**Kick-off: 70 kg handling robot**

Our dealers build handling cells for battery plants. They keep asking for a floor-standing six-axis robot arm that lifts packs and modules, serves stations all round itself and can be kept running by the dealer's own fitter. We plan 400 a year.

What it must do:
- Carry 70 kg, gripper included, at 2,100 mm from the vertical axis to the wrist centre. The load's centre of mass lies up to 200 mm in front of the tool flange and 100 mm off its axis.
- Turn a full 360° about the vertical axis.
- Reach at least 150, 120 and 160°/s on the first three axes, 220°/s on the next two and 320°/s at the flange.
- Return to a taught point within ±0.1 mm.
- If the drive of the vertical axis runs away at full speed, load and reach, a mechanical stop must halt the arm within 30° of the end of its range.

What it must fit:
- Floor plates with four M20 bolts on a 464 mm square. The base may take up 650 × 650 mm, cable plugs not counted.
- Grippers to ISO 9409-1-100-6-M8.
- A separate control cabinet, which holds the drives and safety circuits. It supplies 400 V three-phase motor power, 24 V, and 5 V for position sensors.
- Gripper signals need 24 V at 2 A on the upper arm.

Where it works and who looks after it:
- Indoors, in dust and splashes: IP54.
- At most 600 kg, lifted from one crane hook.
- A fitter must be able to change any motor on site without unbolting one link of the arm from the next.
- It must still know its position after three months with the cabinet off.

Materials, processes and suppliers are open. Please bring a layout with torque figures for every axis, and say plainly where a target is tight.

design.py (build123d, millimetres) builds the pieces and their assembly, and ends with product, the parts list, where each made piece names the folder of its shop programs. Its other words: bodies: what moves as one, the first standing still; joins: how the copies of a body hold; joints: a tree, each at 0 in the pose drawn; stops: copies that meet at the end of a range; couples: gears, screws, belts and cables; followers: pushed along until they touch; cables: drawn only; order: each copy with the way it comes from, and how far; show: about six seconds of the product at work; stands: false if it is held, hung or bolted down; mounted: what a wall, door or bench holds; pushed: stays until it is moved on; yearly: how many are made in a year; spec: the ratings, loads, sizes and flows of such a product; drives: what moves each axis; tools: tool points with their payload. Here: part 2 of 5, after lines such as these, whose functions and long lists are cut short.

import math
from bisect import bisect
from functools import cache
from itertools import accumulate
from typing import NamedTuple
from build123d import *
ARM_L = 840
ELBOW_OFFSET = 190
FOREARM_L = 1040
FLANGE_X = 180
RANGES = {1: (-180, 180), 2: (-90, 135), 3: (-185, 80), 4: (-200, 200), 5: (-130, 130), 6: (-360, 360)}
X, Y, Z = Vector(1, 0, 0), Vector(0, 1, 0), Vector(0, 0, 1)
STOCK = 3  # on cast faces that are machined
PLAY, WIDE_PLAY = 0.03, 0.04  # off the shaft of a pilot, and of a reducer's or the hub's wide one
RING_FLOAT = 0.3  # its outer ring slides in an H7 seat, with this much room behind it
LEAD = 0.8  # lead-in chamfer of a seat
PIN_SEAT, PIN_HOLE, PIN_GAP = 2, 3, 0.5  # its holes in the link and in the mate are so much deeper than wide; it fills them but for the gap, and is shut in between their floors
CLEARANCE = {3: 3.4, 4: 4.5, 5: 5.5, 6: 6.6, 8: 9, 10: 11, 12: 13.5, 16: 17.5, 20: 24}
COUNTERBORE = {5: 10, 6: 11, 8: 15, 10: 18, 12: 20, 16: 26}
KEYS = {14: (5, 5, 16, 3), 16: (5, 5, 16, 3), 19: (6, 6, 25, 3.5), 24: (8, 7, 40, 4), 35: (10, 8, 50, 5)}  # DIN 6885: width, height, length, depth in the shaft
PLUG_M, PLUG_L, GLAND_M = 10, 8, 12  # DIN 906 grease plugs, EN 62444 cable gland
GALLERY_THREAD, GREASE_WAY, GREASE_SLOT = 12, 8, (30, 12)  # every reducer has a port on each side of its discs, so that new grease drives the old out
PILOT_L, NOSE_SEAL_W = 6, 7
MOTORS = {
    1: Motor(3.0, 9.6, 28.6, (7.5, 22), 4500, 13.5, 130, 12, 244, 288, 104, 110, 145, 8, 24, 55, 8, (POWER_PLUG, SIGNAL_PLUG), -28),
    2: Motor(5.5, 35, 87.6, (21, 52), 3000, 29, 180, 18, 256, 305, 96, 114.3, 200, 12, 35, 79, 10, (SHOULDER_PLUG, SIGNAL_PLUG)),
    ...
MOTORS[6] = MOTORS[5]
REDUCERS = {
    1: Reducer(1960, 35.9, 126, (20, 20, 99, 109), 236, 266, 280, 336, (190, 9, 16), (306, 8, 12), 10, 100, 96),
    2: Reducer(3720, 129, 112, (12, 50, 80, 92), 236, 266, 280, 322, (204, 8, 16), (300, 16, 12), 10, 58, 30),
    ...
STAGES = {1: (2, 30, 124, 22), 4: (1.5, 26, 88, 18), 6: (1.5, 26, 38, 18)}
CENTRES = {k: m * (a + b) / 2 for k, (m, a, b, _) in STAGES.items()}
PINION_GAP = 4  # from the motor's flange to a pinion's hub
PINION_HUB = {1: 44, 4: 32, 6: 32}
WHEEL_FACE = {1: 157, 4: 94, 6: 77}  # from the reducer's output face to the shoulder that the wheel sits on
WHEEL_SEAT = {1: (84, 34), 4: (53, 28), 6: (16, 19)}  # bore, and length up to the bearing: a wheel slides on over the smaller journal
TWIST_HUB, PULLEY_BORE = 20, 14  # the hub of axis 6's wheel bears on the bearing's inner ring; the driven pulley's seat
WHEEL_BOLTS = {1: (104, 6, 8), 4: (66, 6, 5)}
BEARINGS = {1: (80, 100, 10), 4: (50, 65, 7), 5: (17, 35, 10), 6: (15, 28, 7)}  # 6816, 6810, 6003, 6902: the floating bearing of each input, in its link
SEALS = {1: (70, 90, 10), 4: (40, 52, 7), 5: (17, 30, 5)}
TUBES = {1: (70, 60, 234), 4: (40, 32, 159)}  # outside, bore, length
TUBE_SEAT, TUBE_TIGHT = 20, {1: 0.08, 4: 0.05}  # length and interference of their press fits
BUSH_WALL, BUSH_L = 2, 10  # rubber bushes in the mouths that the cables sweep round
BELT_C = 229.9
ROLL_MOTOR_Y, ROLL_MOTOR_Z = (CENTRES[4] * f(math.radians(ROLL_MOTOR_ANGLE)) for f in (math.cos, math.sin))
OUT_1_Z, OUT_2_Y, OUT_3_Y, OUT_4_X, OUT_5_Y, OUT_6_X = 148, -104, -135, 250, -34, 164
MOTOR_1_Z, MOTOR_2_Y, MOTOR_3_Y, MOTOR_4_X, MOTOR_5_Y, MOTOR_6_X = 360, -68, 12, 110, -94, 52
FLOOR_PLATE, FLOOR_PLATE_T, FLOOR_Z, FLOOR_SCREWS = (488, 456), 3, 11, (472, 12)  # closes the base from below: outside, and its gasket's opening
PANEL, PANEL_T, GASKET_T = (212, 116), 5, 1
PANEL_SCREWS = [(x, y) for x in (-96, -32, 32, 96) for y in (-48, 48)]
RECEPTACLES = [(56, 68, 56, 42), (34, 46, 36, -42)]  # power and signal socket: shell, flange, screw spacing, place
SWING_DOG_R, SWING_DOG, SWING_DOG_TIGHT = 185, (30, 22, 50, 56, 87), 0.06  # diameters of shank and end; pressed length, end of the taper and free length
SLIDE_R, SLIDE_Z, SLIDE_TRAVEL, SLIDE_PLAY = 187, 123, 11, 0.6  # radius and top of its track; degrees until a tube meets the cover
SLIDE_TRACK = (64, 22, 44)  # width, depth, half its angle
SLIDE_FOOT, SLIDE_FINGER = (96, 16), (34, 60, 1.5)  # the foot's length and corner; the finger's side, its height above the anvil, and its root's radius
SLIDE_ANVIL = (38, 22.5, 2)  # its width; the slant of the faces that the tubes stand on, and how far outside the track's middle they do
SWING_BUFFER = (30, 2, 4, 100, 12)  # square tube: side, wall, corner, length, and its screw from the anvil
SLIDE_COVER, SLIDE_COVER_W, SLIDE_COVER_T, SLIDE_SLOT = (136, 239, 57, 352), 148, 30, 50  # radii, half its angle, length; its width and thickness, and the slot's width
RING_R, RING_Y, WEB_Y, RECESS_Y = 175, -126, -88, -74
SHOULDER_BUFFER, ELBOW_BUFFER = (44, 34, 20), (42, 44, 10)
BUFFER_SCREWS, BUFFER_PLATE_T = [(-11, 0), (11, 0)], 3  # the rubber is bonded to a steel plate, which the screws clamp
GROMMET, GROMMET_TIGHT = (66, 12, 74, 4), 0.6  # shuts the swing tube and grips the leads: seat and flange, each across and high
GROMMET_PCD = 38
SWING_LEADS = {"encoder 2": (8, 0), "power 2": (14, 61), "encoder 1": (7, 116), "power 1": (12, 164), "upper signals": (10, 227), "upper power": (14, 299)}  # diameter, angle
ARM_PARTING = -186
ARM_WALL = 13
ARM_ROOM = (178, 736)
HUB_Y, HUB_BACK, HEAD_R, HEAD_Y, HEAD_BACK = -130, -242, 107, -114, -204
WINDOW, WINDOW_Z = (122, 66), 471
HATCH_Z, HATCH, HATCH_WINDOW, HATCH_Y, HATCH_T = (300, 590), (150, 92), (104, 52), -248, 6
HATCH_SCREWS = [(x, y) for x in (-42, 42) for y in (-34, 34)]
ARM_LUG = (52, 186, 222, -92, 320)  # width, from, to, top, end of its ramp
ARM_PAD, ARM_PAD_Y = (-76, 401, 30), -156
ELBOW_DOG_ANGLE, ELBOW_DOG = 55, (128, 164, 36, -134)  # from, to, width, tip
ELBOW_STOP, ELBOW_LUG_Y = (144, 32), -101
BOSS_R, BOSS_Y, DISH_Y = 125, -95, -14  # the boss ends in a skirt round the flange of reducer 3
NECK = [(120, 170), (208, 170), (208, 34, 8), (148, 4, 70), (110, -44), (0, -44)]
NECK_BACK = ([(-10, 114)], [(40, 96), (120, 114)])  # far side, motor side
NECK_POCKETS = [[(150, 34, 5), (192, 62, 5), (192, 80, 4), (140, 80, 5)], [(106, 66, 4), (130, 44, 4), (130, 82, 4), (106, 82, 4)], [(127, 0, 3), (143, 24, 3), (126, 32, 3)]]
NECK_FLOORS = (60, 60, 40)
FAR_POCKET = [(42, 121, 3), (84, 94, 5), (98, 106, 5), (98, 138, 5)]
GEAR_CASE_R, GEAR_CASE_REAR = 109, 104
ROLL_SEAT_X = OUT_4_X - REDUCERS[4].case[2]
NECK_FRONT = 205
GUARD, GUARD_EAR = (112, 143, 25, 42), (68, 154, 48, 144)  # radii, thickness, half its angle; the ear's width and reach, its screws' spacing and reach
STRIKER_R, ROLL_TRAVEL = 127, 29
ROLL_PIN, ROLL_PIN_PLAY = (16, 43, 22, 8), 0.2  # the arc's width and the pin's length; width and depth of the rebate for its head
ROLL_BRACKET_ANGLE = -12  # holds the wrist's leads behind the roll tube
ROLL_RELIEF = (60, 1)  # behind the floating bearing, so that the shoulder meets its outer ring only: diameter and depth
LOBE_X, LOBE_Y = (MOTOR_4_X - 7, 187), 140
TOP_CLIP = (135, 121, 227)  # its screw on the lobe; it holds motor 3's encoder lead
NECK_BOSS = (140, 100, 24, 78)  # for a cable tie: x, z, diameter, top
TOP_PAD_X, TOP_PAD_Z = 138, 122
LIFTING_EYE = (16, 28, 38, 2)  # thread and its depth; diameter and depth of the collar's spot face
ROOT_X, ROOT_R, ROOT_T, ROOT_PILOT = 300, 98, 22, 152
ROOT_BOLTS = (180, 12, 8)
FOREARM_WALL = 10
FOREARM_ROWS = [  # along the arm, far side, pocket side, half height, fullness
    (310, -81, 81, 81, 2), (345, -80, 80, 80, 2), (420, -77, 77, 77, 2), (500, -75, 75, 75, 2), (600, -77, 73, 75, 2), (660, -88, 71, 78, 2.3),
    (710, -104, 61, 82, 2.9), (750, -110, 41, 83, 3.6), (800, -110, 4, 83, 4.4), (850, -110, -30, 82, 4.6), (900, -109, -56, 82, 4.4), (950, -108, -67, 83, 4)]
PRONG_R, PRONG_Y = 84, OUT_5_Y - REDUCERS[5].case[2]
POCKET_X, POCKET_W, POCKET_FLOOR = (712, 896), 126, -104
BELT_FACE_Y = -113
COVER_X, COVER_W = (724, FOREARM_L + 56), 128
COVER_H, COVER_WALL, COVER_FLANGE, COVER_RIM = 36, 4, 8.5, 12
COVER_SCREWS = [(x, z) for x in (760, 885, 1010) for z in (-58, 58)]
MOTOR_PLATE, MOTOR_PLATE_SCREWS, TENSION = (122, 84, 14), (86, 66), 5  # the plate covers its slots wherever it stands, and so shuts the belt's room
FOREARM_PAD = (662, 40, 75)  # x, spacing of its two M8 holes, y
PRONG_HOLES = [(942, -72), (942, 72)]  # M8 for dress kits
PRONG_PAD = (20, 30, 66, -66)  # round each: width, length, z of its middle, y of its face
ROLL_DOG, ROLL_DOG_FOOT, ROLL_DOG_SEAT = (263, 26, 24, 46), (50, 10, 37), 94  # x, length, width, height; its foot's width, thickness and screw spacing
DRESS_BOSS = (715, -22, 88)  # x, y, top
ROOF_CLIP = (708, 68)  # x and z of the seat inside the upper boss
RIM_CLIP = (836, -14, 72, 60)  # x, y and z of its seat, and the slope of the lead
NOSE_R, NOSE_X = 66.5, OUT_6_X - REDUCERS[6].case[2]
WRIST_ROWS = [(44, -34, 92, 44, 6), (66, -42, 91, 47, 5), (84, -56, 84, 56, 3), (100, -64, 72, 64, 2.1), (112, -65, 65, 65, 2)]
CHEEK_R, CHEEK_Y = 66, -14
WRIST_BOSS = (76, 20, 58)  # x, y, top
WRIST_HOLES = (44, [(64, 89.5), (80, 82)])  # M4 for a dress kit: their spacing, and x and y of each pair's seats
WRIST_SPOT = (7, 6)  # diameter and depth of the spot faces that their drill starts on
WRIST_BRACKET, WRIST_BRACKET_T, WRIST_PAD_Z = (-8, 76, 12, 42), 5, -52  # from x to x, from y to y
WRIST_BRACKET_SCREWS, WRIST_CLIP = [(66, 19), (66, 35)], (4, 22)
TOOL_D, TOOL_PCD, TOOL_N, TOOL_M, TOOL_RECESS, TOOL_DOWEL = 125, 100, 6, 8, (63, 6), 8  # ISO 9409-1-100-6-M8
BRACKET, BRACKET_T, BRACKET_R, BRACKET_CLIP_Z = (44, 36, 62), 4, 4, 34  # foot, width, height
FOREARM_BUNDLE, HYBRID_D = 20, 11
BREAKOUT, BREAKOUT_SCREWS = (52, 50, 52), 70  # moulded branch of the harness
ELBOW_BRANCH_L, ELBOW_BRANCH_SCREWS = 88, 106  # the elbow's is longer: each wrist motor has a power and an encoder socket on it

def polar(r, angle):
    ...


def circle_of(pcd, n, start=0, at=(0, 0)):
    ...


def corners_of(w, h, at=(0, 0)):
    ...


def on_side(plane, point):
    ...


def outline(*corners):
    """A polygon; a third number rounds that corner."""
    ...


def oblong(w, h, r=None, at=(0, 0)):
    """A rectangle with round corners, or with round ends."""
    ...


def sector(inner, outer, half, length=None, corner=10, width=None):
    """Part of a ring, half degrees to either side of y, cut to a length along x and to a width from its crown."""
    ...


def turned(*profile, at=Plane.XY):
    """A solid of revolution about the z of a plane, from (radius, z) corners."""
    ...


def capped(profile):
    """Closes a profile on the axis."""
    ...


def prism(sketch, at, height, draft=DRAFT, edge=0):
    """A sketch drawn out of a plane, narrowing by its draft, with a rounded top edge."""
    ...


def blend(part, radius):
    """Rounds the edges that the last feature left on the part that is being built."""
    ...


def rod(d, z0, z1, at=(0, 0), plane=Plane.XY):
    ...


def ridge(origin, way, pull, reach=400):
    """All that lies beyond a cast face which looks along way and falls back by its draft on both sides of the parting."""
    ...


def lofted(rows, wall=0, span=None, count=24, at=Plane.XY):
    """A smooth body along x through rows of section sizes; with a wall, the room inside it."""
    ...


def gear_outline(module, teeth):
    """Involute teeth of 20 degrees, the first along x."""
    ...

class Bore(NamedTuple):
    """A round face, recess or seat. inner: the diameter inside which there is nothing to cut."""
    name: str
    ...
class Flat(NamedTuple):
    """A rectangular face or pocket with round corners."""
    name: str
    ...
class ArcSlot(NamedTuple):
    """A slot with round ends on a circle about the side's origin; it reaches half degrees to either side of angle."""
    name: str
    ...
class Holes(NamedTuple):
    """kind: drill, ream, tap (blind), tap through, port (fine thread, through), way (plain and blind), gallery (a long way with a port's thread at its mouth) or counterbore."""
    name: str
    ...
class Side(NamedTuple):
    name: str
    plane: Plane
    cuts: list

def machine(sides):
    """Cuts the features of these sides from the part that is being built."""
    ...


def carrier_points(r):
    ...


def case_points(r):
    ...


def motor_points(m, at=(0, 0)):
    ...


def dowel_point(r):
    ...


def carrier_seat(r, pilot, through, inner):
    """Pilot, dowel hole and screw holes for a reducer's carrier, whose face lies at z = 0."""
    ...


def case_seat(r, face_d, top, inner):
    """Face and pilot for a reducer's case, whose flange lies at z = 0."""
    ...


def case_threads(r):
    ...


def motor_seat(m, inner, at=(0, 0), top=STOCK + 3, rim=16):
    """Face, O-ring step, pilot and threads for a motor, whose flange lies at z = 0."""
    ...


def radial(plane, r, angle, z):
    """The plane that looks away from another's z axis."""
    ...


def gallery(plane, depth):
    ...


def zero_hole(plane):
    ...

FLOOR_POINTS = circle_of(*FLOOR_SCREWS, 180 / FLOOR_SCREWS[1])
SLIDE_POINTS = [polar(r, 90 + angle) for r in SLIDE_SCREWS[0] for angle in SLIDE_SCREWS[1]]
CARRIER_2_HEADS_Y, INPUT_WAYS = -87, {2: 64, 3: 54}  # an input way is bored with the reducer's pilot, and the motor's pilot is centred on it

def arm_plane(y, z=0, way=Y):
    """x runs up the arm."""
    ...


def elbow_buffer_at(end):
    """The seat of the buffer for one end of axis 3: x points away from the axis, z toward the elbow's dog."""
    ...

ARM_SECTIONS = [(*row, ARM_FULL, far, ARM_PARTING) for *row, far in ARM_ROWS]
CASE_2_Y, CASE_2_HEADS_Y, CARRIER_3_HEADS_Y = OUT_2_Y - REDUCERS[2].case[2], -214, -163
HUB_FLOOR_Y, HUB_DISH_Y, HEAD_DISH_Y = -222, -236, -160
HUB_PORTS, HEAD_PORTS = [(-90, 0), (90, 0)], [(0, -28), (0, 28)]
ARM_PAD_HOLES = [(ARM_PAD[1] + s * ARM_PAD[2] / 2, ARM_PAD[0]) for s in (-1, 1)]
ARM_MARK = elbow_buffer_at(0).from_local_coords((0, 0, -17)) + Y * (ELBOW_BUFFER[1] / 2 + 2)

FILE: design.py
ARM_MARK_WAY = Vector(ARM_MARK.X, 0, ARM_MARK.Z - ARM_L).normalized()  # its ticks point at axis 3
ARM_MARK_AT = Plane(ARM_MARK, Y.cross(ARM_MARK_WAY), Y)
HEAD_PLANE = arm_plane(OUT_3_Y, ARM_L)
ARM_SIDES = [
    Side("hub", arm_plane(CASE_2_Y), [
        *case_seat(REDUCERS[2], 328, STOCK + 1, 270),
        Flat("gate", 20, 104, ARM_PARTING - 14 - CASE_2_Y, HUB_Y - CASE_2_Y, (-RING_R - 6, 0)),
        Flat("clamp pad", 64, 34, ARM_PAD_Y - CASE_2_Y, ARM_PAD_Y + STOCK + 1 - CASE_2_Y, ARM_PAD[1::-1]),
        Holes("case screws", "drill", CLEARANCE[12], case_points(REDUCERS[2]), 0, CASE_2_Y - CASE_2_HEADS_Y),
        Holes("clamp holes", "tap through", 8, ARM_PAD_HOLES, ARM_PAD_Y - CASE_2_Y, 24)]),
    Side("head", HEAD_PLANE, [
        Bore("head rim", 2 * HEAD_R + 4, HEAD_Y - OUT_3_Y, ELBOW_LUG_Y - OUT_3_Y + STOCK + 1, 162),
        Bore("carrier room", REDUCERS[3].out_d + 4, 7, HEAD_Y - OUT_3_Y, 162),
        *carrier_seat(REDUCERS[3], 7, OUT_3_Y - CARRIER_3_HEADS_Y, 84),
        *[Flat("lug top", 124, 60, ELBOW_LUG_Y - OUT_3_Y, ELBOW_LUG_Y - OUT_3_Y + STOCK + 1, on_side(HEAD_PLANE, elbow_buffer_at(end).from_local_coords((0, 0, -17))), ELBOW_DOG_ANGLE + RANGES[3][end]) for end in (0, 1)],
        *[Flat("buffer seat", 70, 20, ELBOW_LUG_Y - ELBOW_BUFFER[1] - 4 - OUT_3_Y, ELBOW_LUG_Y - OUT_3_Y + 1, on_side(HEAD_PLANE, elbow_buffer_at(end).from_local_coords((4, 0, 10))), ELBOW_DOG_ANGLE + RANGES[3][end]) for end in (0, 1)]]),
    Side("far side", arm_plane(HATCH_Y, 0, -Y), [
        *[Flat("hatch face", HATCH[0] + 10, HATCH[1] + 10, 0, STOCK + 1, (z, 0)) for z in HATCH_Z],
        Bore("carrier screw seats", 146, HATCH_Y - CARRIER_3_HEADS_Y, HATCH_Y - CARRIER_3_HEADS_Y + STOCK + 3, 96, (ARM_L, 0)),
        Holes("case screw seats", "counterbore", COUNTERBORE[12], case_points(REDUCERS[2]), 1, CASE_2_HEADS_Y - HATCH_Y + 1),
        Holes("hatch screws", "tap through", 5, [(z + x, y) for z in HATCH_Z for x, y in HATCH_SCREWS], 0, 26),
        Holes("hub grease ports", "port", PLUG_M, HUB_PORTS, HATCH_Y - HUB_DISH_Y, 16),
        Holes("head grease ports", "port", PLUG_M, [(ARM_L + x, y) for x, y in HEAD_PORTS], HATCH_Y - HEAD_DISH_Y, 22)]),
    *[Side("stop lug", elbow_buffer_at(end), [Holes("buffer screws", "tap", 5, BUFFER_SCREWS, 0, 11)]) for end in (0, 1)],
    zero_hole(Plane((RING_R - 1, HUB_Y - 7, 0), Z, X)),
]


@cache
def arm_room():
    with BuildPart() as room:
        add(lofted(ARM_SECTIONS, ARM_WALL, ARM_ROOM, 12, arm_plane(0)))
        add(prism(oblong(*WINDOW), arm_plane(-190, WINDOW_Z), 60, 0))
        for z in HATCH_Z:
            add(prism(oblong(*HATCH_WINDOW), arm_plane(-210, z, -Y), 70, 0))
    return room.part


@cache
def arm_blank():
    """The lower arm before it is cored."""
    width, start, end, top, run_out = ARM_LUG
    with BuildPart() as dog:  # meets the buffer of axis 2
        add(prism(oblong(run_out - start, width, 8), arm_plane(-168, (start + run_out) / 2), top + 168))
        split(bisect_by=Plane((0, top, end), z_dir=(0, run_out - end, top + 160)), keep=Keep.BOTTOM)
        crown = dog.faces().filter_by(lambda face: face.normal_at().Y > 0.5)
        fillet([edge for edge in crown.edges() if edge not in crown[0].edges() or edge not in crown[1].edges()], 4)
    with BuildPart() as arm:
        add(lofted(ARM_SECTIONS, count=32, at=arm_plane(0)))
        add(turned(*capped([(RING_R - 24, HUB_BACK, 10), (RING_R - 2, HUB_BACK + 36, 40), (RING_R, ARM_PARTING), (RING_R - 1.5, HUB_Y, 3)]), at=arm_plane(0)))
        add(turned(*capped([(HEAD_R - 9, HEAD_BACK - 12, 8), (HEAD_R + 1, ARM_PARTING), (HEAD_R - 2, HEAD_Y + STOCK)]), at=arm_plane(0, ARM_L)))
        blend(arm, 12)
        for z in HATCH_Z:
            add(prism(oblong(*HATCH, 30), arm_plane(-225, z, -Y), -225 - HATCH_Y + STOCK))
            blend(arm, 6)
        add(dog.part)
        blend(arm, 12)
        add(prism(oblong(56, 26, at=ARM_PAD[1::-1]), arm_plane(-170), ARM_PAD_Y + STOCK + 170))
        blend(arm, 5)
        for end in (0, 1):  # stop lugs of axis 3
            foot = elbow_buffer_at(end).from_local_coords((-23, 0, -16))
            add(prism(oblong(100, 40, 6), Plane((foot.X, ARM_PARTING, foot.Z), elbow_buffer_at(end).x_dir, Y), ELBOW_LUG_Y + STOCK - ARM_PARTING))
    return arm.part


@cache
def arm_hollows():
    """The rooms for the two reducers and the dishes behind them."""
    return [turned(*capped([(133, HUB_FLOOR_Y, 8), (136, CASE_2_Y + STOCK), (165, CASE_2_Y + STOCK), (166.5, HUB_Y + 10)]), at=arm_plane(0)),
            turned(*capped([(130, HUB_BACK - 8), (122, HUB_DISH_Y, 6)]), at=arm_plane(0)),
            turned(*capped([(40, OUT_3_Y - 4), (42, OUT_3_Y + STOCK), (82, OUT_3_Y + STOCK), (83, HEAD_Y + STOCK), (HEAD_R - 1, HEAD_Y + STOCK), (HEAD_R, ELBOW_LUG_Y + 10)]), at=arm_plane(0, ARM_L)),
            turned(*capped([(84, HEAD_BACK - 40), (80, CARRIER_3_HEADS_Y - STOCK, 6), (50, CARRIER_3_HEADS_Y - STOCK), (46, HEAD_DISH_Y)]), at=arm_plane(0, ARM_L))]


@cache
def arm_casting():
    with BuildPart() as arm:
        add(arm_blank())
        add([arm_room(), *arm_hollows()], mode=Mode.SUBTRACT)
    return arm.part


def make_lower_arm():
    with BuildPart() as arm:
        add(arm_casting())
        machine(ARM_SIDES)
    return arm.part


# ---------------------------------------------------------------- Elbow
def boss_plane(y, way=Y):
    return Plane((0, y, 0), X, way)


def roll_plane(x, way=X):
    """x points up, away from axis 3."""
    return Plane((x, 0, ELBOW_OFFSET), Z, way)


CASE_3_Y, CASE_3_ROOM_Y = OUT_3_Y + REDUCERS[3].case[2], -26
BEARING_4_X = OUT_4_X - WHEEL_FACE[4] - WHEEL_SEAT[4][1]
ROLL_SHOULDER_X = BEARING_4_X - BEARINGS[4][2] - RING_FLOAT
SEAL_4_X = BEARING_4_X - BEARINGS[4][2] - 2
ROLL_ROOM_X = BEARING_4_X + 6
ROLL_PORTS = [polar(66, 38), polar(58, -102)]  # as seen from behind
BOSS_HOLES = [polar(80, a) for a in (0, 90, 180, 270)]
GUARD_SCREWS = [(-GUARD_EAR[3], s * GUARD_EAR[2] / 2) for s in (-1, 1)]
LOBE_CLIP_AT = Plane((164, LOBE_Y - 2, 198), Z, Y)
ELBOW_BREAKOUT = (72, -50)  # radius and angle behind the gear case
BREAKOUT_POINTS = circle_of(ELBOW_BRANCH_SCREWS, 2, ELBOW_BREAKOUT[1] + 90, polar(*ELBOW_BREAKOUT))
ROLL_BRACKET = tuple(Vector((BRACKET[0] + FOREARM_BUNDLE) / 2 + 3, FOREARM_BUNDLE / 2 + 8).rotate(Axis.Z, ROLL_BRACKET_ANGLE))[:2]  # its clip lies on axis 4
ELBOW_SIDES = [
    Side("reducer side", boss_plane(CASE_3_Y, -Y), [
        *case_seat(REDUCERS[3], REDUCERS[3].flange_d + 1, CASE_3_Y - BOSS_Y + 1, 192),
        Bore("input way", INPUT_WAYS[3], CASE_3_Y - MOTOR_3_Y + PILOT_L, CASE_3_Y - CASE_3_ROOM_Y, 44, fit=True),
        case_threads(REDUCERS[3])]),
    Side("motor side", boss_plane(MOTOR_3_Y), [
        *motor_seat(MOTORS[3], 44, rim=10),
        Flat("clip seat", 22, 76, LOBE_Y - 2 - MOTOR_3_Y, LOBE_Y + 1 - MOTOR_3_Y, (LOBE_CLIP_AT.origin.X, 14 - LOBE_CLIP_AT.origin.Z)),
        Holes("clip screw", "tap", 6, [(LOBE_CLIP_AT.origin.X, -LOBE_CLIP_AT.origin.Z)], LOBE_Y - 2 - MOTOR_3_Y, 12),
        Holes("grease ports", "port", PLUG_M, BOSS_HOLES, DISH_Y - MOTOR_3_Y, 20)]),
    Side("front", roll_plane(ROLL_SEAT_X), [
        Flat("guard face", 100, 210, NECK_FRONT - ROLL_SEAT_X, NECK_FRONT - ROLL_SEAT_X + STOCK + 5, (-120, 10)),
        *case_seat(REDUCERS[4], 228, NECK_FRONT - ROLL_SEAT_X + STOCK + 2, 140),
        Bore("tube way", TUBES[4][0] + 4, GEAR_CASE_REAR - ROLL_SEAT_X - 6, BEARING_4_X + STOCK + 1 - ROLL_SEAT_X, 36),
        Bore("bearing face", 74, BEARING_4_X - ROLL_SEAT_X, BEARING_4_X + STOCK + 1 - ROLL_SEAT_X, TUBES[4][0]),
        Bore("bearing seat", BEARINGS[4][1], ROLL_SHOULDER_X - ROLL_SEAT_X, BEARING_4_X - ROLL_SEAT_X, TUBES[4][0], fit=True),
        Bore("bearing relief", ROLL_RELIEF[0], ROLL_SHOULDER_X - ROLL_RELIEF[1] - ROLL_SEAT_X, ROLL_SHOULDER_X - ROLL_SEAT_X, TUBES[4][0]),
        Bore("seal seat", SEALS[4][1], SEAL_4_X - SEALS[4][2] - ROLL_SEAT_X, ROLL_SHOULDER_X - ROLL_RELIEF[1] - ROLL_SEAT_X, TUBES[4][0], fit=True),
        case_threads(REDUCERS[4]),
        Holes("guard screws", "tap", 8, GUARD_SCREWS, NECK_FRONT - ROLL_SEAT_X, 18)]),
    Side("rear", roll_plane(MOTOR_4_X, -X), [
        *motor_seat(MOTORS[4], 0, (ROLL_MOTOR_Z, ROLL_MOTOR_Y), MOTOR_4_X - GEAR_CASE_REAR + 7, 4),
        Bore("pinion room", 50, -MOTORS[4].shaft_l - 15, -PILOT_L, 0, (ROLL_MOTOR_Z, ROLL_MOTOR_Y)),
        Flat("breakout face", BREAKOUT[1] + 6, ELBOW_BRANCH_SCREWS + 22, MOTOR_4_X - GEAR_CASE_REAR - 2, MOTOR_4_X - GEAR_CASE_REAR + 7, polar(*ELBOW_BREAKOUT), ELBOW_BREAKOUT[1]),
        Flat("bracket face", BRACKET[0] + 8, BRACKET[1] + 8, MOTOR_4_X - GEAR_CASE_REAR - 2, MOTOR_4_X - GEAR_CASE_REAR + 7, ROLL_BRACKET, ROLL_BRACKET_ANGLE),
        Holes("lead bracket screw", "tap", 6, [ROLL_BRACKET], MOTOR_4_X - GEAR_CASE_REAR - 2, 12),
        Holes("breakout screws", "tap", 6, BREAKOUT_POINTS, MOTOR_4_X - GEAR_CASE_REAR - 2, 12),
        Holes("grease ports", "port", PLUG_M, ROLL_PORTS, MOTOR_4_X - GEAR_CASE_REAR + 4, 36)]),
    Side("top pad", Plane((TOP_PAD_X, 0, ELBOW_OFFSET + TOP_PAD_Z), X, Z), [
        Bore("eyebolt seat", LIFTING_EYE[2], -LIFTING_EYE[3], 1),
        Holes("eyebolt", "tap", LIFTING_EYE[0], [(0, 0)], -LIFTING_EYE[3], LIFTING_EYE[1]),
        Holes("dress kit holes", "tap", 8, corners_of(34, 44), 0, 14)]),
    Side("lobe's top", Plane(TOP_CLIP, X, Z), [Flat("clip seat", 54, 20, 0, 8, (-12, 0)), Holes("clip screw", "tap", 6, [(0, 0)], 0, 12)]),
    Side("neck boss", Plane((NECK_BOSS[0], NECK_BOSS[3], NECK_BOSS[1]), X, Y), [Holes("tie screw", "tap", 6, [(0, 0)], 0, 10)]),
    zero_hole(Plane(ARM_MARK_WAY * (BOSS_R - 1) + Y * (CASE_3_Y + 6), Y, ARM_MARK_WAY)),
]


@cache
def elbow_rooms():
    """The room of reducer 3, and the rooms for the wheel and the pinion of axis 4."""
    return [turned(*capped([(116, BOSS_Y - 10), (115, CASE_3_Y - STOCK), (98, CASE_3_Y - STOCK), (96, CASE_3_ROOM_Y, 8), (22, CASE_3_ROOM_Y), (22, MOTOR_3_Y + 20)]), at=boss_plane(0)),
            turned(*capped([(18, GEAR_CASE_REAR - 30), (18, BEARING_4_X + STOCK), (38, BEARING_4_X + STOCK), (40, ROLL_ROOM_X), (76, ROLL_ROOM_X, 6), (78, ROLL_SEAT_X + 40)]), at=roll_plane(0)),
            rod(42, GEAR_CASE_REAR - 20, MOTOR_4_X + MOTORS[4].shaft_l + 11, (ROLL_MOTOR_Z, -ROLL_MOTOR_Y), roll_plane(0))]


@cache
def elbow_pockets():
    """The dish round motor 3, and the pockets between the ribs of the neck."""
    with BuildPart() as dish:
        add(turned(*capped([(104, DISH_Y, 8), (111, 2), (115, 70)]), at=boss_plane(0)))
        add(prism(oblong(134, 134, 14), boss_plane(DISH_Y - 1), MOTOR_3_Y + STOCK - DISH_Y + 1), mode=Mode.SUBTRACT)  # motor pad
        for angle in (45, 135):  # ribs
            add(prism(oblong(250, 14, 2), Plane(boss_plane(DISH_Y - 1).location * Rot(0, 0, angle)), 12), mode=Mode.SUBTRACT)
    return [dish.part, *[prism(outline(*pocket), Plane.XZ.offset(floor), -70 - floor, 0) for pocket, floor in zip(NECK_POCKETS, NECK_FLOORS)], prism(outline(*FAR_POCKET), Plane.XZ.offset(18), 75, 0)]


@cache
def elbow_blank():
    start, end, width, tip = ELBOW_DOG
    with BuildPart() as neck:
        add(prism(outline(*NECK, *NECK_BACK[0]), Plane.XZ, -BOSS_Y - 3, 1.2, edge=6))
        add(prism(outline(*NECK, *NECK_BACK[1]), Plane.XZ, -70, 1.2))
        split(bisect_by=Plane((0, 0, -12), z_dir=(0, 1, -0.6)), keep=Keep.BOTTOM)
        split(bisect_by=Plane((208, -44, 34), z_dir=(0.7, -1, -0.7)), keep=Keep.BOTTOM)
    with BuildPart() as elbow:
        add(turned(*capped([(BOSS_R - 2, BOSS_Y, 2), (BOSS_R, 0), (BOSS_R - 2, 4, 2)]), at=boss_plane(0)))
        add(neck.part)
        add(turned(*capped([(GEAR_CASE_R - 4, GEAR_CASE_REAR - 6, 16), (GEAR_CASE_R, ROLL_SEAT_X + STOCK + 3)]), at=roll_plane(0)))
        add(prism(oblong(LOBE_X[1] - LOBE_X[0], 116, 12, (sum(LOBE_X) / 2, -ELBOW_OFFSET - ROLL_MOTOR_Z)), boss_plane(0), LOBE_Y, 1.2, edge=10))  # lobe for motor 4
        blend(elbow, 10)
        add(prism(oblong(60, 72, 10), Plane((TOP_PAD_X, 0, ELBOW_OFFSET + 90), X, Z), TOP_PAD_Z - 90, edge=3))
        blend(elbow, 8)
        add(prism(oblong(end - start, width, 6, ((start + end) / 2, 0)), Plane(boss_plane(BOSS_Y + 10, -Y).location * Rot(0, 0, 90 - ELBOW_DOG_ANGLE)), BOSS_Y + 10 - tip, edge=3))
        blend(elbow, 6)
        x, z, d, top = NECK_BOSS
        add(turned(*capped([(d / 2 + 1, 50), (d / 2, top, 3)]), at=Plane((x, 0, z), X, Y)))
        add(ridge((GEAR_CASE_REAR - 4, 0, ELBOW_OFFSET), -X, Y) & rod(2 * GEAR_CASE_R, -20, 0, plane=roll_plane(GEAR_CASE_REAR)) & Solid.make_box(200, 300, 200, Plane((0, -150, 150))), mode=Mode.SUBTRACT)
    return elbow.part


@cache
def elbow_casting():
    with BuildPart() as elbow:
        add(elbow_blank())
        add(elbow_pockets(), mode=Mode.SUBTRACT)
        add(prism(oblong(134, 134, 14), boss_plane(DISH_Y - 1), MOTOR_3_Y + STOCK - DISH_Y + 1))
        add(elbow_rooms(), mode=Mode.SUBTRACT)
    return elbow.part


def make_elbow():
    with BuildPart() as elbow:
        add(elbow_casting())
        machine(ELBOW_SIDES)
    return elbow.part


# ---------------------------------------------------------------- Forearm
def prong_plane(y, way=Y):
    return Plane((FOREARM_L, y, 0), X, way)


def mirrored(half):
    return [*[(x, -y, *r) for x, y, *r in half], *half[::-1]]


def cover_corners(inset=0):
    half = COVER_W / 2 - inset
    return mirrored([(COVER_X[0] + inset, half, 30 - inset), (COVER_X[1] - inset, half, half - 1)])


def cover_outline(inset=0):
    return outline(*cover_corners(inset))


FOREARM_SECTIONS = [(x, y0, y1, -h, h, n, n, 0) for x, y0, y1, h, n in FOREARM_ROWS] + [(FOREARM_L, -108, PRONG_Y + STOCK, -PRONG_R + 0.5, PRONG_R - 0.5, 4, 4, 0)]
BEARING_5_Y = OUT_5_Y - REDUCERS[5].length - 1.5
SEAL_5_Y = BEARING_5_Y - BEARINGS[5][2] - 1
PLATE_POINTS = corners_of(*MOTOR_PLATE_SCREWS)
FOREARM_PAD_POINTS = [(FOREARM_PAD[0] - FOREARM_L, s * FOREARM_PAD[1] / 2) for s in (-1, 1)]
ROOT_DOWEL = (ROOT_BOLTS[0] / 2, 0)
ROOT_POINTS = circle_of(*ROOT_BOLTS[:2], 180 / ROOT_BOLTS[1])
FOREARM_SIDES = [
    Side("belt side", prong_plane(BELT_FACE_Y, -Y), [
        Flat("cover face", 390, 134, 0, STOCK + 3, (-130, 0)),
        Bore("shaft way", 22, -4, 0),
        Flat("pulley way", 62 + 2 * TENSION, 62, BELT_FACE_Y - POCKET_FLOOR - STOCK - 2, 0, (-BELT_C, 0), r=31),
        *[Flat("tension slot", CLEARANCE[6] + 2 * TENSION, CLEARANCE[6], BELT_FACE_Y - POCKET_FLOOR - STOCK - 1, 0, (x - BELT_C, y), r=CLEARANCE[6] / 2) for x, y in PLATE_POINTS],
        Holes("clamp holes", "tap through", 8, FOREARM_PAD_POINTS, BELT_FACE_Y + 89, 22),
        Holes("cover screws", "tap", 5, [(x - FOREARM_L, z) for x, z in COVER_SCREWS], 0, 10)]),
    Side("pocket side", prong_plane(PRONG_Y), [
        *case_seat(REDUCERS[5], 2 * PRONG_R + 8, STOCK + 3, 0),
        Bore("planet room", 112, BEARING_5_Y - PRONG_Y, -10),
        Bore("bearing seat", BEARINGS[5][1], BEARING_5_Y - BEARINGS[5][2] - RING_FLOAT - PRONG_Y, BEARING_5_Y - PRONG_Y, fit=True),
        Bore("seal seat", SEALS[5][1], SEAL_5_Y - SEALS[5][2] - PRONG_Y, BEARING_5_Y - BEARINGS[5][2] - RING_FLOAT - PRONG_Y, fit=True),
        Flat("motor plate seat", MOTOR_PLATE[0] + 2 * TENSION + 2, MOTOR_PLATE[1] + 2, POCKET_FLOOR - PRONG_Y, POCKET_FLOOR + 12 - PRONG_Y, (-BELT_C, 0), r=MOTOR_PLATE[2]),
        case_threads(REDUCERS[5]),
        Holes("clamp holes", "tap through", 8, FOREARM_PAD_POINTS, FOREARM_PAD[2] - PRONG_Y, 26),
        Holes("clip screw", "tap", 6, [(RIM_CLIP[0] - FOREARM_L, -RIM_CLIP[2])], RIM_CLIP[1] - PRONG_Y, 12),
        Holes("dress kit holes", "tap through", 8, [(x - FOREARM_L, z) for x, z in PRONG_HOLES], PRONG_PAD[3] - PRONG_Y, 48)]),
    Side("root", Plane((ROOT_X, 0, 0), Z, -X), [
        Bore("root face", 2 * ROOT_R + 6, 0, STOCK + 3, 120),
        Bore("root pilot", ROOT_PILOT, -7, 0, 120, fit=True),
        Holes("root screws", "drill", CLEARANCE[8], ROOT_POINTS, 0, ROOT_T + 6),
        Holes("dowel", "ream", 6, [ROOT_DOWEL], 0, 6 + PIN_HOLE)]),
    Side("top", Plane((ROOF_CLIP[0], DRESS_BOSS[1], DRESS_BOSS[2]), X, Z), [Holes("roof clip screw", "drill", CLEARANCE[6], [(0, 0)], 0, DRESS_BOSS[2] - ROOF_CLIP[1])]),
    gallery(radial(prong_plane(BEARING_5_Y + 7), PRONG_R, 45, 0), 31),
    zero_hole(radial(prong_plane(PRONG_Y - 7), PRONG_R, 0, 0)),
]
ROOT_NECK_R = 81.5  # the flange's back is faced down to this radius for the screws' washers


@cache
def forearm_room():
    start, end = POCKET_X
    with BuildPart() as room:
        add(lofted(FOREARM_SECTIONS, FOREARM_WALL, (ROOT_X + 45, 790), 14))
        add(turned(*capped([(64, ROOT_X - 10), (64, ROOT_X + 30), (69, ROOT_X + 50)]), at=Plane.YZ))
        add(prism(outline(*mirrored([(start, POCKET_W / 2, 58), (end, POCKET_W / 2, 44)])), Plane.XZ.offset(-POCKET_FLOOR - STOCK), -200, 0))
        add(prism(oblong(24, 60, 6), Plane((ROOF_CLIP[0], DRESS_BOSS[1] + 8, ROOF_CLIP[1]), X, Z), 10, 0), mode=Mode.SUBTRACT)  # seat of the roof clip
    return room.part


@cache
def prong_room():
    return turned(*capped([(51, BEARING_5_Y + STOCK, 4), (53, PRONG_Y + 20)]), at=prong_plane(0))

@cache
def forearm_blank():
    with BuildPart() as belt_pad:
        add(prism(cover_outline(-3), Plane.XZ.offset(85), 35, 4))
        add(ridge((0, BELT_FACE_Y - STOCK - 1.5, 0), -Y, Z, 1200), mode=Mode.SUBTRACT)
    with BuildPart() as forearm:
        add(lofted(FOREARM_SECTIONS, count=36))
        add(turned(*capped([(PRONG_R - 22, -111, 6), (PRONG_R, -96, 14), (PRONG_R, PRONG_Y + STOCK + 2)]), at=Plane((FOREARM_L, 0, 0), X, Y)))
        add(turned(*capped([(ROOT_R, ROOT_X - STOCK - 2), (ROOT_R, ROOT_X + ROOT_T + STOCK), (78, ROOT_X + ROOT_T + STOCK + 3)]), at=Plane.YZ))
        add(belt_pad.part)
        blend(forearm, 5)
        for x, z in FOREARM_PAD_POINTS:
            add(turned(*capped([(15, 56), (10, FOREARM_PAD[2])]), at=Plane((FOREARM_L + x, 0, z), X, Y)))
            blend(forearm, 8)
        width, length, middle, face = PRONG_PAD
        for x, z in PRONG_HOLES:
            add(prism(oblong(width + 2, length + 2), Plane((x, face - 16, math.copysign(middle, z)), X, Y), 16, 4, edge=2))
        for side in (1, -1):  # bosses for the dress kit
            add(prism(oblong(46, 26, 8), Plane((*DRESS_BOSS[:2], side * (DRESS_BOSS[2] - 20)), X, side * Z), 20, 8, edge=3))
            blend(forearm, 5)
    return forearm.part


@cache
def forearm_casting():
    with BuildPart() as forearm:
        add(forearm_blank())
        add(forearm_room(), mode=Mode.SUBTRACT)
        blend(forearm, 4)
        add(prong_room(), mode=Mode.SUBTRACT)
        add(turned(*capped([(8.5, -56), (8, RIM_CLIP[1], 1)]), at=Plane((RIM_CLIP[0], 0, RIM_CLIP[2]), X, Y)))  # boss for the rim clip
    return forearm.part


def make_forearm():
    with BuildPart() as forearm:
        add(forearm_casting())
        machine(FOREARM_SIDES)
        add(turned((ROOT_NECK_R, 0), (ROOT_R + 2, 0), (ROOT_R + 2, 8), (ROOT_NECK_R, 8), at=Plane.YZ.offset(ROOT_X + ROOT_T)), mode=Mode.SUBTRACT)
    return forearm.part


# ---------------------------------------------------------------- Wrist body
WRIST_SECTIONS = [(x, y0, y1, -h, h, n, n, 0) for x, y0, y1, h, n in WRIST_ROWS]
BEARING_6_X = OUT_6_X - WHEEL_FACE[6] - WHEEL_SEAT[6][1]
CHEEK_WAY = (30, 15)  # the room over reducer 5's bore that its gallery opens into
WRIST_PAIRS = [(y, [(x, s * WRIST_HOLES[0] / 2) for s in (-1, 1)]) for x, y in WRIST_HOLES[1]]
WRIST_SIDES = [
    Side("nose", Plane((NOSE_X, 0, 0), Z, X), [
        *case_seat(REDUCERS[6], 2 * NOSE_R + 6, STOCK + 3, 90),
        Bore("planet room", 98, -27, -10, 56),
        Bore("wheel room", 64, BEARING_6_X - NOSE_X, -26),
        Bore("bearing seat", BEARINGS[6][1], BEARING_6_X - BEARINGS[6][2] - RING_FLOAT - NOSE_X, BEARING_6_X - NOSE_X, fit=True),
        Bore("bearing relief", 23, BEARING_6_X - BEARINGS[6][2] - NOSE_X - 1, BEARING_6_X - BEARINGS[6][2] - RING_FLOAT - NOSE_X),
        case_threads(REDUCERS[6])]),
    Side("reducer side", Plane((0, OUT_5_Y, 0), X, -Y), [
        Bore("screw head room", 168, 11, 34, 100),
        Bore("case room", 142, 4, 12),
        *carrier_seat(REDUCERS[5], 4, CHEEK_Y - OUT_5_Y, 0),
        Bore("grease way", CHEEK_WAY[0], -CHEEK_WAY[1], 0)]),
    Side("motor end", Plane((MOTOR_6_X, 0, 0), Z, -X), [
        *motor_seat(MOTORS[6], 0, (0, CENTRES[6]), 10, 12),
        Bore("pinion room", 48, -40, -PILOT_L, 0, (0, CENTRES[6])),
        Bore("end screw room", 22, -46, -40, 0, (0, CENTRES[6]))]),
    Side("cheek", Plane((0, CHEEK_Y, 0), X, Y), [Holes("carrier screw seats", "counterbore", COUNTERBORE[10], carrier_points(REDUCERS[5]), 12, 14)]),
    Side("motor's flank", Plane((0, 0, 0), X, Y), [
        *[Bore("spot face", WRIST_SPOT[0], y, y + WRIST_SPOT[1], 0, p) for y, pair in WRIST_PAIRS for p in pair],
        *[Holes("dress kit holes", "tap", 4, pair, y, 8) for y, pair in WRIST_PAIRS]]),
    Side("top", Plane(WRIST_BOSS, X, Z), [Holes("grease port", "port", PLUG_M, [(0, 0)], 0, 42)]),
    Side("underside", Plane((108, 0, -NOSE_R), X, -Z), [Holes("grease port", "port", PLUG_M, [(0, 0)], 0, 20)]),
    Side("pad", Plane((0, 0, WRIST_PAD_Z), X, -Z), [Holes("bracket screws", "tap", 5, [(x, -y) for x, y in WRIST_BRACKET_SCREWS], 0, 11)]),
    gallery(radial(Plane((0, OUT_5_Y, 0), X, -Y), CHEEK_R + 0.5, 120, -9), CHEEK_R - CHEEK_WAY[0] / 2 + 3),
    zero_hole(Plane((108, -NOSE_R, 0), X, -Y)),  # axis 5
    zero_hole(Plane((NOSE_X - 7, 0, NOSE_R), X, Z)),  # axis 6
]


@cache
def wrist_room():
    with BuildPart() as room:
        add(turned(*capped([(28, BEARING_6_X + STOCK, 5), (29, NOSE_X - 24), (45, NOSE_X - 24), (46, NOSE_X + 30)]), at=Plane.YZ))
        add(rod(41, MOTOR_6_X - 14, MOTOR_6_X + 37, (CENTRES[6], 0), Plane.YZ))
    return room.part


@cache
def wrist_blank():
    with BuildPart() as head:
        add(lofted(WRIST_SECTIONS, count=9))
        add(turned(*capped([(NOSE_R - 6, 94), (NOSE_R, 102, 12), (NOSE_R, NOSE_X + STOCK + 3)]), at=Plane.YZ))
        add([ridge((MOTOR_6_X - STOCK - 2, 0, 0), -X, Z), ridge((NOSE_X + STOCK + 2, 0, 0), X, Z)], mode=Mode.SUBTRACT)
    with BuildPart() as cheek:
        add(prism(outline(*mirrored([(-CHEEK_R, CHEEK_R, CHEEK_R - 1), (40, CHEEK_R, 60), (84, 50)])), Plane.XZ, 50, 0))
        add([ridge((0, CHEEK_Y + 2, 0), Y, Z), ridge((0, OUT_5_Y - STOCK - 6, 0), -Y, Z)], mode=Mode.SUBTRACT)
        blend(cheek, 4)
    with BuildPart() as wrist:
        add([head.part, cheek.part])
        add(turned(*capped([(11, 40), (10, WRIST_BOSS[2], 2)]), at=Plane((*WRIST_BOSS[:2], 0))))
        _, end, y0, y1 = WRIST_BRACKET
        add(prism(oblong(24, y1 - y0 + 2, 4, (end - 10, (y0 + y1) / 2)), Plane.XY.offset(-38), WRIST_PAD_Z + 38))  # pad for the bracket
    return wrist.part


@cache
def wrist_casting():
    with BuildPart() as wrist:
        add(wrist_blank())
        add(wrist_room(), mode=Mode.SUBTRACT)
    return wrist.part


def make_wrist_body():
    with BuildPart() as wrist:
        add(wrist_casting())
        machine(WRIST_SIDES)
    return wrist.part


# ---------------------------------------------------------------- Gears, tubes and flanges
# A turned piece is its outside and its bore, each as (radius, z) from low z to high.
def ring_of(outside, inside):
    return turned(*outside, *inside[::-1])


def broken(d, z0, z1, edge):
    """A cylinder's side between two chamfers; a negative edge gives a bore's lead-ins."""
    return [(d / 2 - edge, z0), (d / 2, z0 + abs(edge)), (d / 2, z1 - abs(edge)), (d / 2 - edge, z1)]


def keyway_top(shaft):
    _, height, _, depth = KEYS[shaft]
    return shaft / 2 + height - depth + 0.3


def keyway(shaft, z0, z1):
    return Solid.make_box(keyway_top(shaft), KEYS[shaft][0], z1 - z0, Plane((0, -KEYS[shaft][0] / 2, z0)))


def pinion_teeth(k):
    """Where the teeth begin and end, from the motor's flange."""
    return MOTORS[k].shaft_l - STAGES[k][3] - 1, MOTORS[k].shaft_l + 1


def pinion_blank(k):
    module, teeth, _, _ = STAGES[k]
    (start, end), hub, tip = pinion_teeth(k), PINION_HUB[k] / 2, module * (teeth + 2)
    return [(hub - 1, PINION_GAP), (hub, PINION_GAP + 1), (hub, start), *broken(tip, start, end, 1)], broken(MOTORS[k].shaft, PINION_GAP, end, -0.5)


def wheel_blank(k):
    module, _, teeth, width = STAGES[k]
    bore, length = WHEEL_SEAT[k]
    rim = broken(module * (teeth + 2), 0, width, 1)
    if k in WHEEL_BOLTS:
        return rim, broken(bore, 0, width, -0.5)
    return [*rim, (TWIST_HUB / 2, width), (TWIST_HUB / 2, length)], broken(bore, 0, length, -0.5)


def wheel_sides(k):
    pcd, n, m = WHEEL_BOLTS[k]
    width = STAGES[k][3]
    return [Side("hub side", Plane.XY.offset(width), [Holes("screws", "drill", CLEARANCE[m], circle_of(pcd, n), 0, width)])]


def toothed(blank, module, teeth, start, end):
    with BuildPart() as gear:
        add(ring_of(*blank))
        gaps = Face(Wire.make_circle(module * teeth), [gear_outline(module, teeth).outer_wire()])
        extrude(Plane.XY.offset(start) * gaps, end - start, dir=Z, mode=Mode.SUBTRACT)
    return gear.part


def pinion(k):
    with BuildPart() as gear:
        add(toothed(pinion_blank(k), *STAGES[k][:2], *pinion_teeth(k)))
        add(keyway(MOTORS[k].shaft, 0, 100), mode=Mode.SUBTRACT)
    return gear.part


def wheel(k):
    module, _, teeth, width = STAGES[k]
    with BuildPart() as gear:
        add(toothed(wheel_blank(k), module, teeth, 0, width))
        if k in WHEEL_BOLTS:
            machine(wheel_sides(k))
        else:
            add(keyway(WHEEL_SEAT[k][0], -1, 100), mode=Mode.SUBTRACT)
    return gear.part


def make_swing_pinion():
    return pinion(1)


def make_roll_pinion():
    return pinion(4)


def make_wrist_pinion():
    return pinion(6)


def make_swing_wheel():
    return wheel(1)


def make_roll_wheel():
    return wheel(4)


def make_twist_wheel():
    return wheel(6)


def tube_blank(k):
    """Pressed into its seat at z = 0; the far end runs in a lip seal."""
    d, bore, length = TUBES[k]
    r = (d + TUBE_TIGHT[k]) / 2
    return [(r - 0.5, 0), (r, 1.5), (r, length - 4), (r - 1.5, length)], broken(bore, 0, length, -1)


def make_swing_tube():
    with BuildPart() as tube:
        add(ring_of(*tube_blank(1)))
    return tube.part


def make_roll_tube():
    with BuildPart() as tube:
        add(ring_of(*tube_blank(4)))
    return tube.part


def tube_bush(k):
    """Its flange lies on z = 0 and covers the edge of the mouth. It is slit to go round the leads."""
    outside, r, end = TUBES[k][0] / 2 - 1.5, (TUBES[k][1] - 0.1) / 2, BUSH_WALL + BUSH_L
    with BuildPart() as bush:
        add(turned((r - BUSH_WALL, 0), (outside, 0), (outside - 0.1, BUSH_WALL), (r, BUSH_WALL), (r - 0.1, end), (r - BUSH_WALL + 0.3, end)))
    return bush.part


def make_swing_bush():
    return tube_bush(1)


def make_roll_bush():
    return tube_bush(4)


def make_swing_grommet():
    """Its flange's top lies on z = 0. It is slit to each hole, and its seat squeezes it shut on the leads."""
    seat, length, flange, t = GROMMET
    r = (seat + GROMMET_TIGHT) / 2
    with BuildPart() as grommet:
        add(turned(*capped([(flange / 2, 0), (flange / 2 - 0.1, t), (r, t), (r - 0.1, t + length - 2), (r - 1, t + length)])))
        for d, angle in SWING_LEADS.values():
            add(turned(*capped([(d / 2, 0), (d / 2 + 0.15, t + length)]), at=Plane(polar(GROMMET_PCD / 2, -angle))), mode=Mode.SUBTRACT)
    return grommet.part


def swing_dog_profile():
    """z = 0 is the turntable's skirt, and z points down; its point reads the base's zero mark."""
    shank, end, pressed, taper, free = SWING_DOG
    r = (shank + SWING_DOG_TIGHT) / 2
    return [(r - 1, -pressed), (r, 3 - pressed), (r, 10), (end / 2, taper), (end / 2, free - 11), (1, free)]


def make_swing_dog():
    with BuildPart() as dog:
        add(turned(*capped(swing_dog_profile())))
    return dog.part


# The slide has its origin under the finger, on the foot's top, and y points away from axis 1.
SLIDE_SOLE, SLIDE_TOP = SLIDE_PLAY - SLIDE_TRACK[1], SWING_BUFFER[0] + SLIDE_FINGER[1]


def anvil_half(y):
    width, slant, _ = SLIDE_ANVIL
    return SLIDE_FINGER[0] / 2 + SLIDE_FINGER[2] + (y + width / 2) * math.tan(math.radians(slant))


ANVIL_CORNERS = [(s * anvil_half(y), y) for s in (1, -1) for y in (-s * SLIDE_ANVIL[0] / 2, s * SLIDE_ANVIL[0] / 2)]
TUBE_ON_SLIDE = [Pos(s * anvil_half(SLIDE_ANVIL[2]), SLIDE_ANVIL[2]) * Rot(0, 0, 90 - s * (90 + SLIDE_ANVIL[1])) for s in (1, -1)]
SLIDE_SIDES = [Side("top", Plane.XY, [Holes("buffer screws", "tap", 6, [on_side(Plane.XY, (at * Pos(SWING_BUFFER[4], 0)).position) for at in TUBE_ON_SLIDE], 0, 12)])]
BUFFER_SIDES = [Side("top", Plane.XY.offset(SWING_BUFFER[0]), [
    Holes("way for the screw's head", "drill", COUNTERBORE[6], [(SWING_BUFFER[4], 0)], 0, 2 * SWING_BUFFER[1]),
    Holes("screw", "drill", CLEARANCE[6], [(SWING_BUFFER[4], 0)], SWING_BUFFER[1] - SWING_BUFFER[0], SWING_BUFFER[1])])]


def slide_foot_outline():
    half = (SLIDE_TRACK[0] - SLIDE_PLAY) / 2
    return Pos(0, -SLIDE_R) * sector(SLIDE_R - half, SLIDE_R + half, SLIDE_TRACK[2], *SLIDE_FOOT)


def slide_casting(stock=0):
    side, _, root = SLIDE_FINGER
    with BuildPart() as slide:
        extrude(slide_foot_outline(), SLIDE_SOLE - stock, dir=Z)
        extrude(outline(*ANVIL_CORNERS), SWING_BUFFER[0])
        with BuildSketch():
            Rectangle(side, side)
        extrude(amount=SLIDE_TOP)
        blend(slide, root)
    return slide.part


def make_swing_slide():
    with BuildPart() as slide:
        add(slide_casting())
        machine(SLIDE_SIDES)
    return slide.part


@cache
def make_swing_buffer():
    """It lies on z = 0 and runs along x from the anvil."""
    side, wall, corner, length, _ = SWING_BUFFER
    with BuildPart() as tube:
        with BuildSketch(Plane.YZ):
            with Locations((0, side / 2)):
                RectangleRounded(side, side, corner)
                RectangleRounded(side - 2 * wall, side - 2 * wall, corner - wall, mode=Mode.SUBTRACT)
        extrude(amount=length)
        machine(BUFFER_SIDES)
    return tube.part


def roll_pin_profile():
    """Its head lies on z = 0, between the guard and the elbow."""
    width, length, rebate, depth = ROLL_PIN
    r, head, t = (width - ROLL_PIN_PLAY) / 2, rebate / 2 - ROLL_PIN_PLAY, depth - 1
    return [(head - 0.5, 0), (head, 0.5), (head, t), (r, t), (r, length - 1), (r - 1, length)]


def make_roll_pin():
    with BuildPart() as pin:
        add(turned(*capped(roll_pin_profile())))
    return pin.part


# The hub and the tool flange have z = 0 at their reducer's output face and reach out toward -z.
HUB_FACE, HUB_FLOOR, CARRIER_PILOT = OUT_4_X - ROOT_X, -22, 4
HUB_BLANK = (
    [((ROOT_PILOT - WIDE_PLAY) / 2 - LEAD, HUB_FACE - 6), ((ROOT_PILOT - WIDE_PLAY) / 2, HUB_FACE - 6 + LEAD), ((ROOT_PILOT - WIDE_PLAY) / 2, HUB_FACE), *broken(2 * ROOT_R, HUB_FACE, CARRIER_PILOT, 1)],
    [(69, HUB_FACE - 6), (69, HUB_FLOOR), (TUBES[4][1] / 2, HUB_FLOOR), (TUBES[4][1] / 2, -TUBE_SEAT + 2), (TUBES[4][0] / 2, -TUBE_SEAT + 2), (TUBES[4][0] / 2, -LEAD), (TUBES[4][0] / 2 + LEAD, 0),
     (REDUCERS[4].out_d / 2, 0), (REDUCERS[4].out_d / 2, CARRIER_PILOT - LEAD), (REDUCERS[4].out_d / 2 + LEAD, CARRIER_PILOT)])
ROLL_DOG_AT = Plane((ROLL_DOG_SEAT, 0, OUT_4_X - ROLL_DOG[0]), -Z, X)
ROLL_DOG_SCREWS = [(0, s * ROLL_DOG_FOOT[2] / 2) for s in (-1, 1)]
HUB_PORT = (28, -60)  # radius and angle of the way into reducer 4's bore
HUB_SIDES = [
    Side("reducer side", Plane.XY, [
        Holes("grease way", "way", GREASE_WAY, [polar(*HUB_PORT)], 0, -HUB_FLOOR / 2),
        Holes("carrier screws", "drill", CLEARANCE[10], carrier_points(REDUCERS[4]), 0, -HUB_FLOOR),
        Holes("dowel", "ream", REDUCERS[4].dowel, [dowel_point(REDUCERS[4])], 0, REDUCERS[4].dowel + PIN_SEAT)]),
    Side("forearm side", Plane((0, 0, HUB_FACE), X, -Z), [Holes("root screws", "tap", 8, ROOT_POINTS, 0, 20), Holes("dowel", "ream", 6, [ROOT_DOWEL], 0, 6 + PIN_SEAT)]),
    Side("top", ROLL_DOG_AT, [Flat("dog seat", ROLL_DOG[1] + 0.2, 80, 0, 5, r=8), Holes("dog screws", "tap", 6, ROLL_DOG_SCREWS, 0, 12)]),
    gallery(radial(Plane.XY, ROOT_R, HUB_PORT[1], HUB_FLOOR / 2), ROOT_R - HUB_PORT[0] + 2),
    zero_hole(radial(Plane.XY, ROOT_R, 180, -2)),
]


def make_forearm_hub():
    with BuildPart() as hub:
        add(ring_of(*HUB_BLANK))
        machine(HUB_SIDES)
    return hub.part


TOOL_FACE, TOOL_PILOT = OUT_6_X - FLANGE_X, 5
TOOL_BLANK = (  # its spigot stands in the carrier's bore
    [*broken(TOOL_D, TOOL_FACE, 0, 1), ((REDUCERS[6].bore - PLAY) / 2, 0), *broken(REDUCERS[6].bore - PLAY, 0, TOOL_PILOT, LEAD)[2:]],
    [(TOOL_RECESS[0] / 2 + LEAD, TOOL_FACE), (TOOL_RECESS[0] / 2, TOOL_FACE + LEAD), (TOOL_RECESS[0] / 2, TOOL_FACE + TOOL_RECESS[1]), (0, TOOL_FACE + TOOL_RECESS[1]), (0, TOOL_PILOT)])
TOOL_SIDES = [
    Side("tool face", Plane((0, 0, TOOL_FACE), X, -Z), [
        Holes("carrier screw seats", "counterbore", COUNTERBORE[6], carrier_points(REDUCERS[6]), 0, 7),
        Holes("carrier screws", "drill", CLEARANCE[6], carrier_points(REDUCERS[6]), -7, -TOOL_FACE - 7),
        Holes("tool screws", "tap through", TOOL_M, circle_of(TOOL_PCD, TOOL_N, 180 / TOOL_N), 0, -TOOL_FACE),
        Holes("grease port", "port", PLUG_M, [(0, 0)], -TOOL_RECESS[1], TOOL_PILOT - TOOL_FACE - TOOL_RECESS[1]),
        Holes("tool dowel", "ream", TOOL_DOWEL, [(TOOL_PCD / 2, 0)], 0, 8)]),
    Side("reducer side", Plane.XY, [Holes("dowel", "ream", REDUCERS[6].dowel, [dowel_point(REDUCERS[6])], 0, REDUCERS[6].dowel + PIN_SEAT)]),
    zero_hole(radial(Plane.XY, TOOL_D / 2, 0, -4.5)),
]


def make_tool_flange():
    with BuildPart() as flange:
        add(ring_of(*TOOL_BLANK))
        machine(TOOL_SIDES)
    return flange.part


# ---------------------------------------------------------------- Belt cover
COVER_FACE = Plane((0, 0, 0), X, -Z)
COVER_SIDES = [
    Side("joint face", COVER_FACE, [Flat("joint face", COVER_X[1] - COVER_X[0] + 12, COVER_W + 12, 0, STOCK, (sum(COVER_X) / 2, 0))]),
    Side("outside", Plane.XY.offset(COVER_FLANGE), [
        Holes("screw seats", "counterbore", COUNTERBORE[5], COVER_SCREWS, 1, 3),
        Holes("screws", "drill", CLEARANCE[5], COVER_SCREWS, -2, COVER_FLANGE - 2)]),
]


@cache
def cover_room():
    return prism(cover_outline(COVER_RIM + COVER_WALL), Plane.XY.offset(-STOCK), COVER_H - COVER_WALL + STOCK, 3, edge=6)


@cache
def cover_blank():
    with BuildPart() as cover:
        add(prism(cover_outline(), Plane.XY.offset(1 - STOCK), COVER_FLANGE + STOCK - 1, edge=1))
        add(prism(cover_outline(COVER_RIM), Plane.XY, COVER_H, 3, edge=10))
        blend(cover, 2)
    return cover.part


@cache
def cover_casting():
    with BuildPart() as cover:
        add(cover_blank())
        add(cover_room(), mode=Mode.SUBTRACT)
    return cover.part


def make_belt_cover():
    with BuildPart() as cover:
        add(cover_casting())
        machine(COVER_SIDES)
    return cover.part


# ---------------------------------------------------------------- Flat pieces
def pierced(shape, *patterns):
    """A sketch with holes: each pattern is a diameter or a sketch, and its places."""
    with BuildSketch() as sketch:
        add(shape)
        for hole, points in patterns:
            with Locations(*points):
                if isinstance(hole, Sketch):
                    add(hole, mode=Mode.SUBTRACT)
                else:
                    Circle(hole / 2, mode=Mode.SUBTRACT)
    return sketch.sketch


def plate(sketch, thickness, sides=()):
    with BuildPart() as part:
        extrude(sketch, thickness)
        machine(sides)
    return part.part


RECEPTACLE_POINTS = [p for *_, spacing, x in RECEPTACLES for p in corners_of(spacing, spacing, (x, 0))]
EARTH_POINT = (-4, 26)  # the panel's y points down
PANEL_SIDES = [Side("outside", Plane.XY.offset(PANEL_T), [Holes("socket screws", "tap through", 4, RECEPTACLE_POINTS, 0, PANEL_T), Holes("earth stud", "tap through", 5, [EARTH_POINT], 0, PANEL_T)])]
HATCH_CLIP = (0, 20)
HATCH_SIDES = [Side("outside", Plane.XY.offset(HATCH_T), [Holes("clip screw", "tap through", 6, [HATCH_CLIP], 0, HATCH_T)])]
PLATE_T = MOTOR_5_Y - POCKET_FLOOR
PLATE_SIDES = [Side("motor side", Plane.XY.offset(PLATE_T), [
    Bore("motor pilot", MOTORS[5].pilot, -PLATE_T, 0, MOTORS[5].pilot - 3, fit=True),
    Holes("motor screws", "tap through", MOTORS[5].screw, motor_points(MOTORS[5]), 0, PLATE_T),
    Holes("tension screws", "tap through", 6, PLATE_POINTS, 0, PLATE_T)])]
GUARD_SIDES = [
    Side("back", Plane((0, 0, 0), X, -Z), [
        ArcSlot("rebate", STRIKER_R, ROLL_PIN[2], 180, ROLL_TRAVEL, -ROLL_PIN[3], 0),
        ArcSlot("arc", STRIKER_R, ROLL_PIN[0], 180, ROLL_TRAVEL, -GUARD[2] - 0.3, -ROLL_PIN[3])]),
    Side("front", Plane.XY.offset(GUARD[2]), [Holes("screws", "drill", CLEARANCE[8], GUARD_SCREWS, 0, GUARD[2])]),
]
SLIDE_COVER_SIDES = [Side("top", Plane.XY.offset(SLIDE_COVER_T), [
    Holes("screw seats", "counterbore", COUNTERBORE[8], SLIDE_POINTS, 0, 9),
    Holes("screws", "drill", CLEARANCE[8], SLIDE_POINTS, -9, SLIDE_COVER_T - 9)])]
WRIST_BRACKET_SIDES = [Side("top", Plane.XY.offset(WRIST_BRACKET_T), [Holes("clip screw", "tap through", 6, [WRIST_CLIP], 0, WRIST_BRACKET_T)])]
ROLL_DOG_SIDES = [
    Side("top", Plane.XY.offset(ROLL_DOG[3]), [
        *[Flat("shoulder", ROLL_DOG[1] + 24, 20, ROLL_DOG_FOOT[1] - ROLL_DOG[3], 0, (0, s * (ROLL_DOG[2] + 20) / 2)) for s in (-1, 1)],
        Holes("screws", "drill", CLEARANCE[6], ROLL_DOG_SCREWS, ROLL_DOG_FOOT[1] - ROLL_DOG[3], ROLL_DOG_FOOT[1])]),
    Side("rear", Plane((-ROLL_DOG[1] / 2, 0, STRIKER_R - ROLL_DOG_SEAT), Z, -X), [Holes("striker", "drill", 10.2, [(0, 0)], 0, ROLL_DOG[1])]),
]


def panel_outline():
    return pierced(oblong(*PANEL, 8), (CLEARANCE[5], PANEL_SCREWS), *[(shell + 0.5, [(x, 0)]) for shell, *_, x in RECEPTACLES])


def floor_plate_outline():
    with BuildSketch() as sketch:
        Circle(FLOOR_PLATE[0] / 2)
    return pierced(sketch.sketch, (CLEARANCE[5], FLOOR_POINTS))


def floor_gasket_outline():
    return pierced(floor_plate_outline(), (FLOOR_PLATE[1], [(0, 0)]))
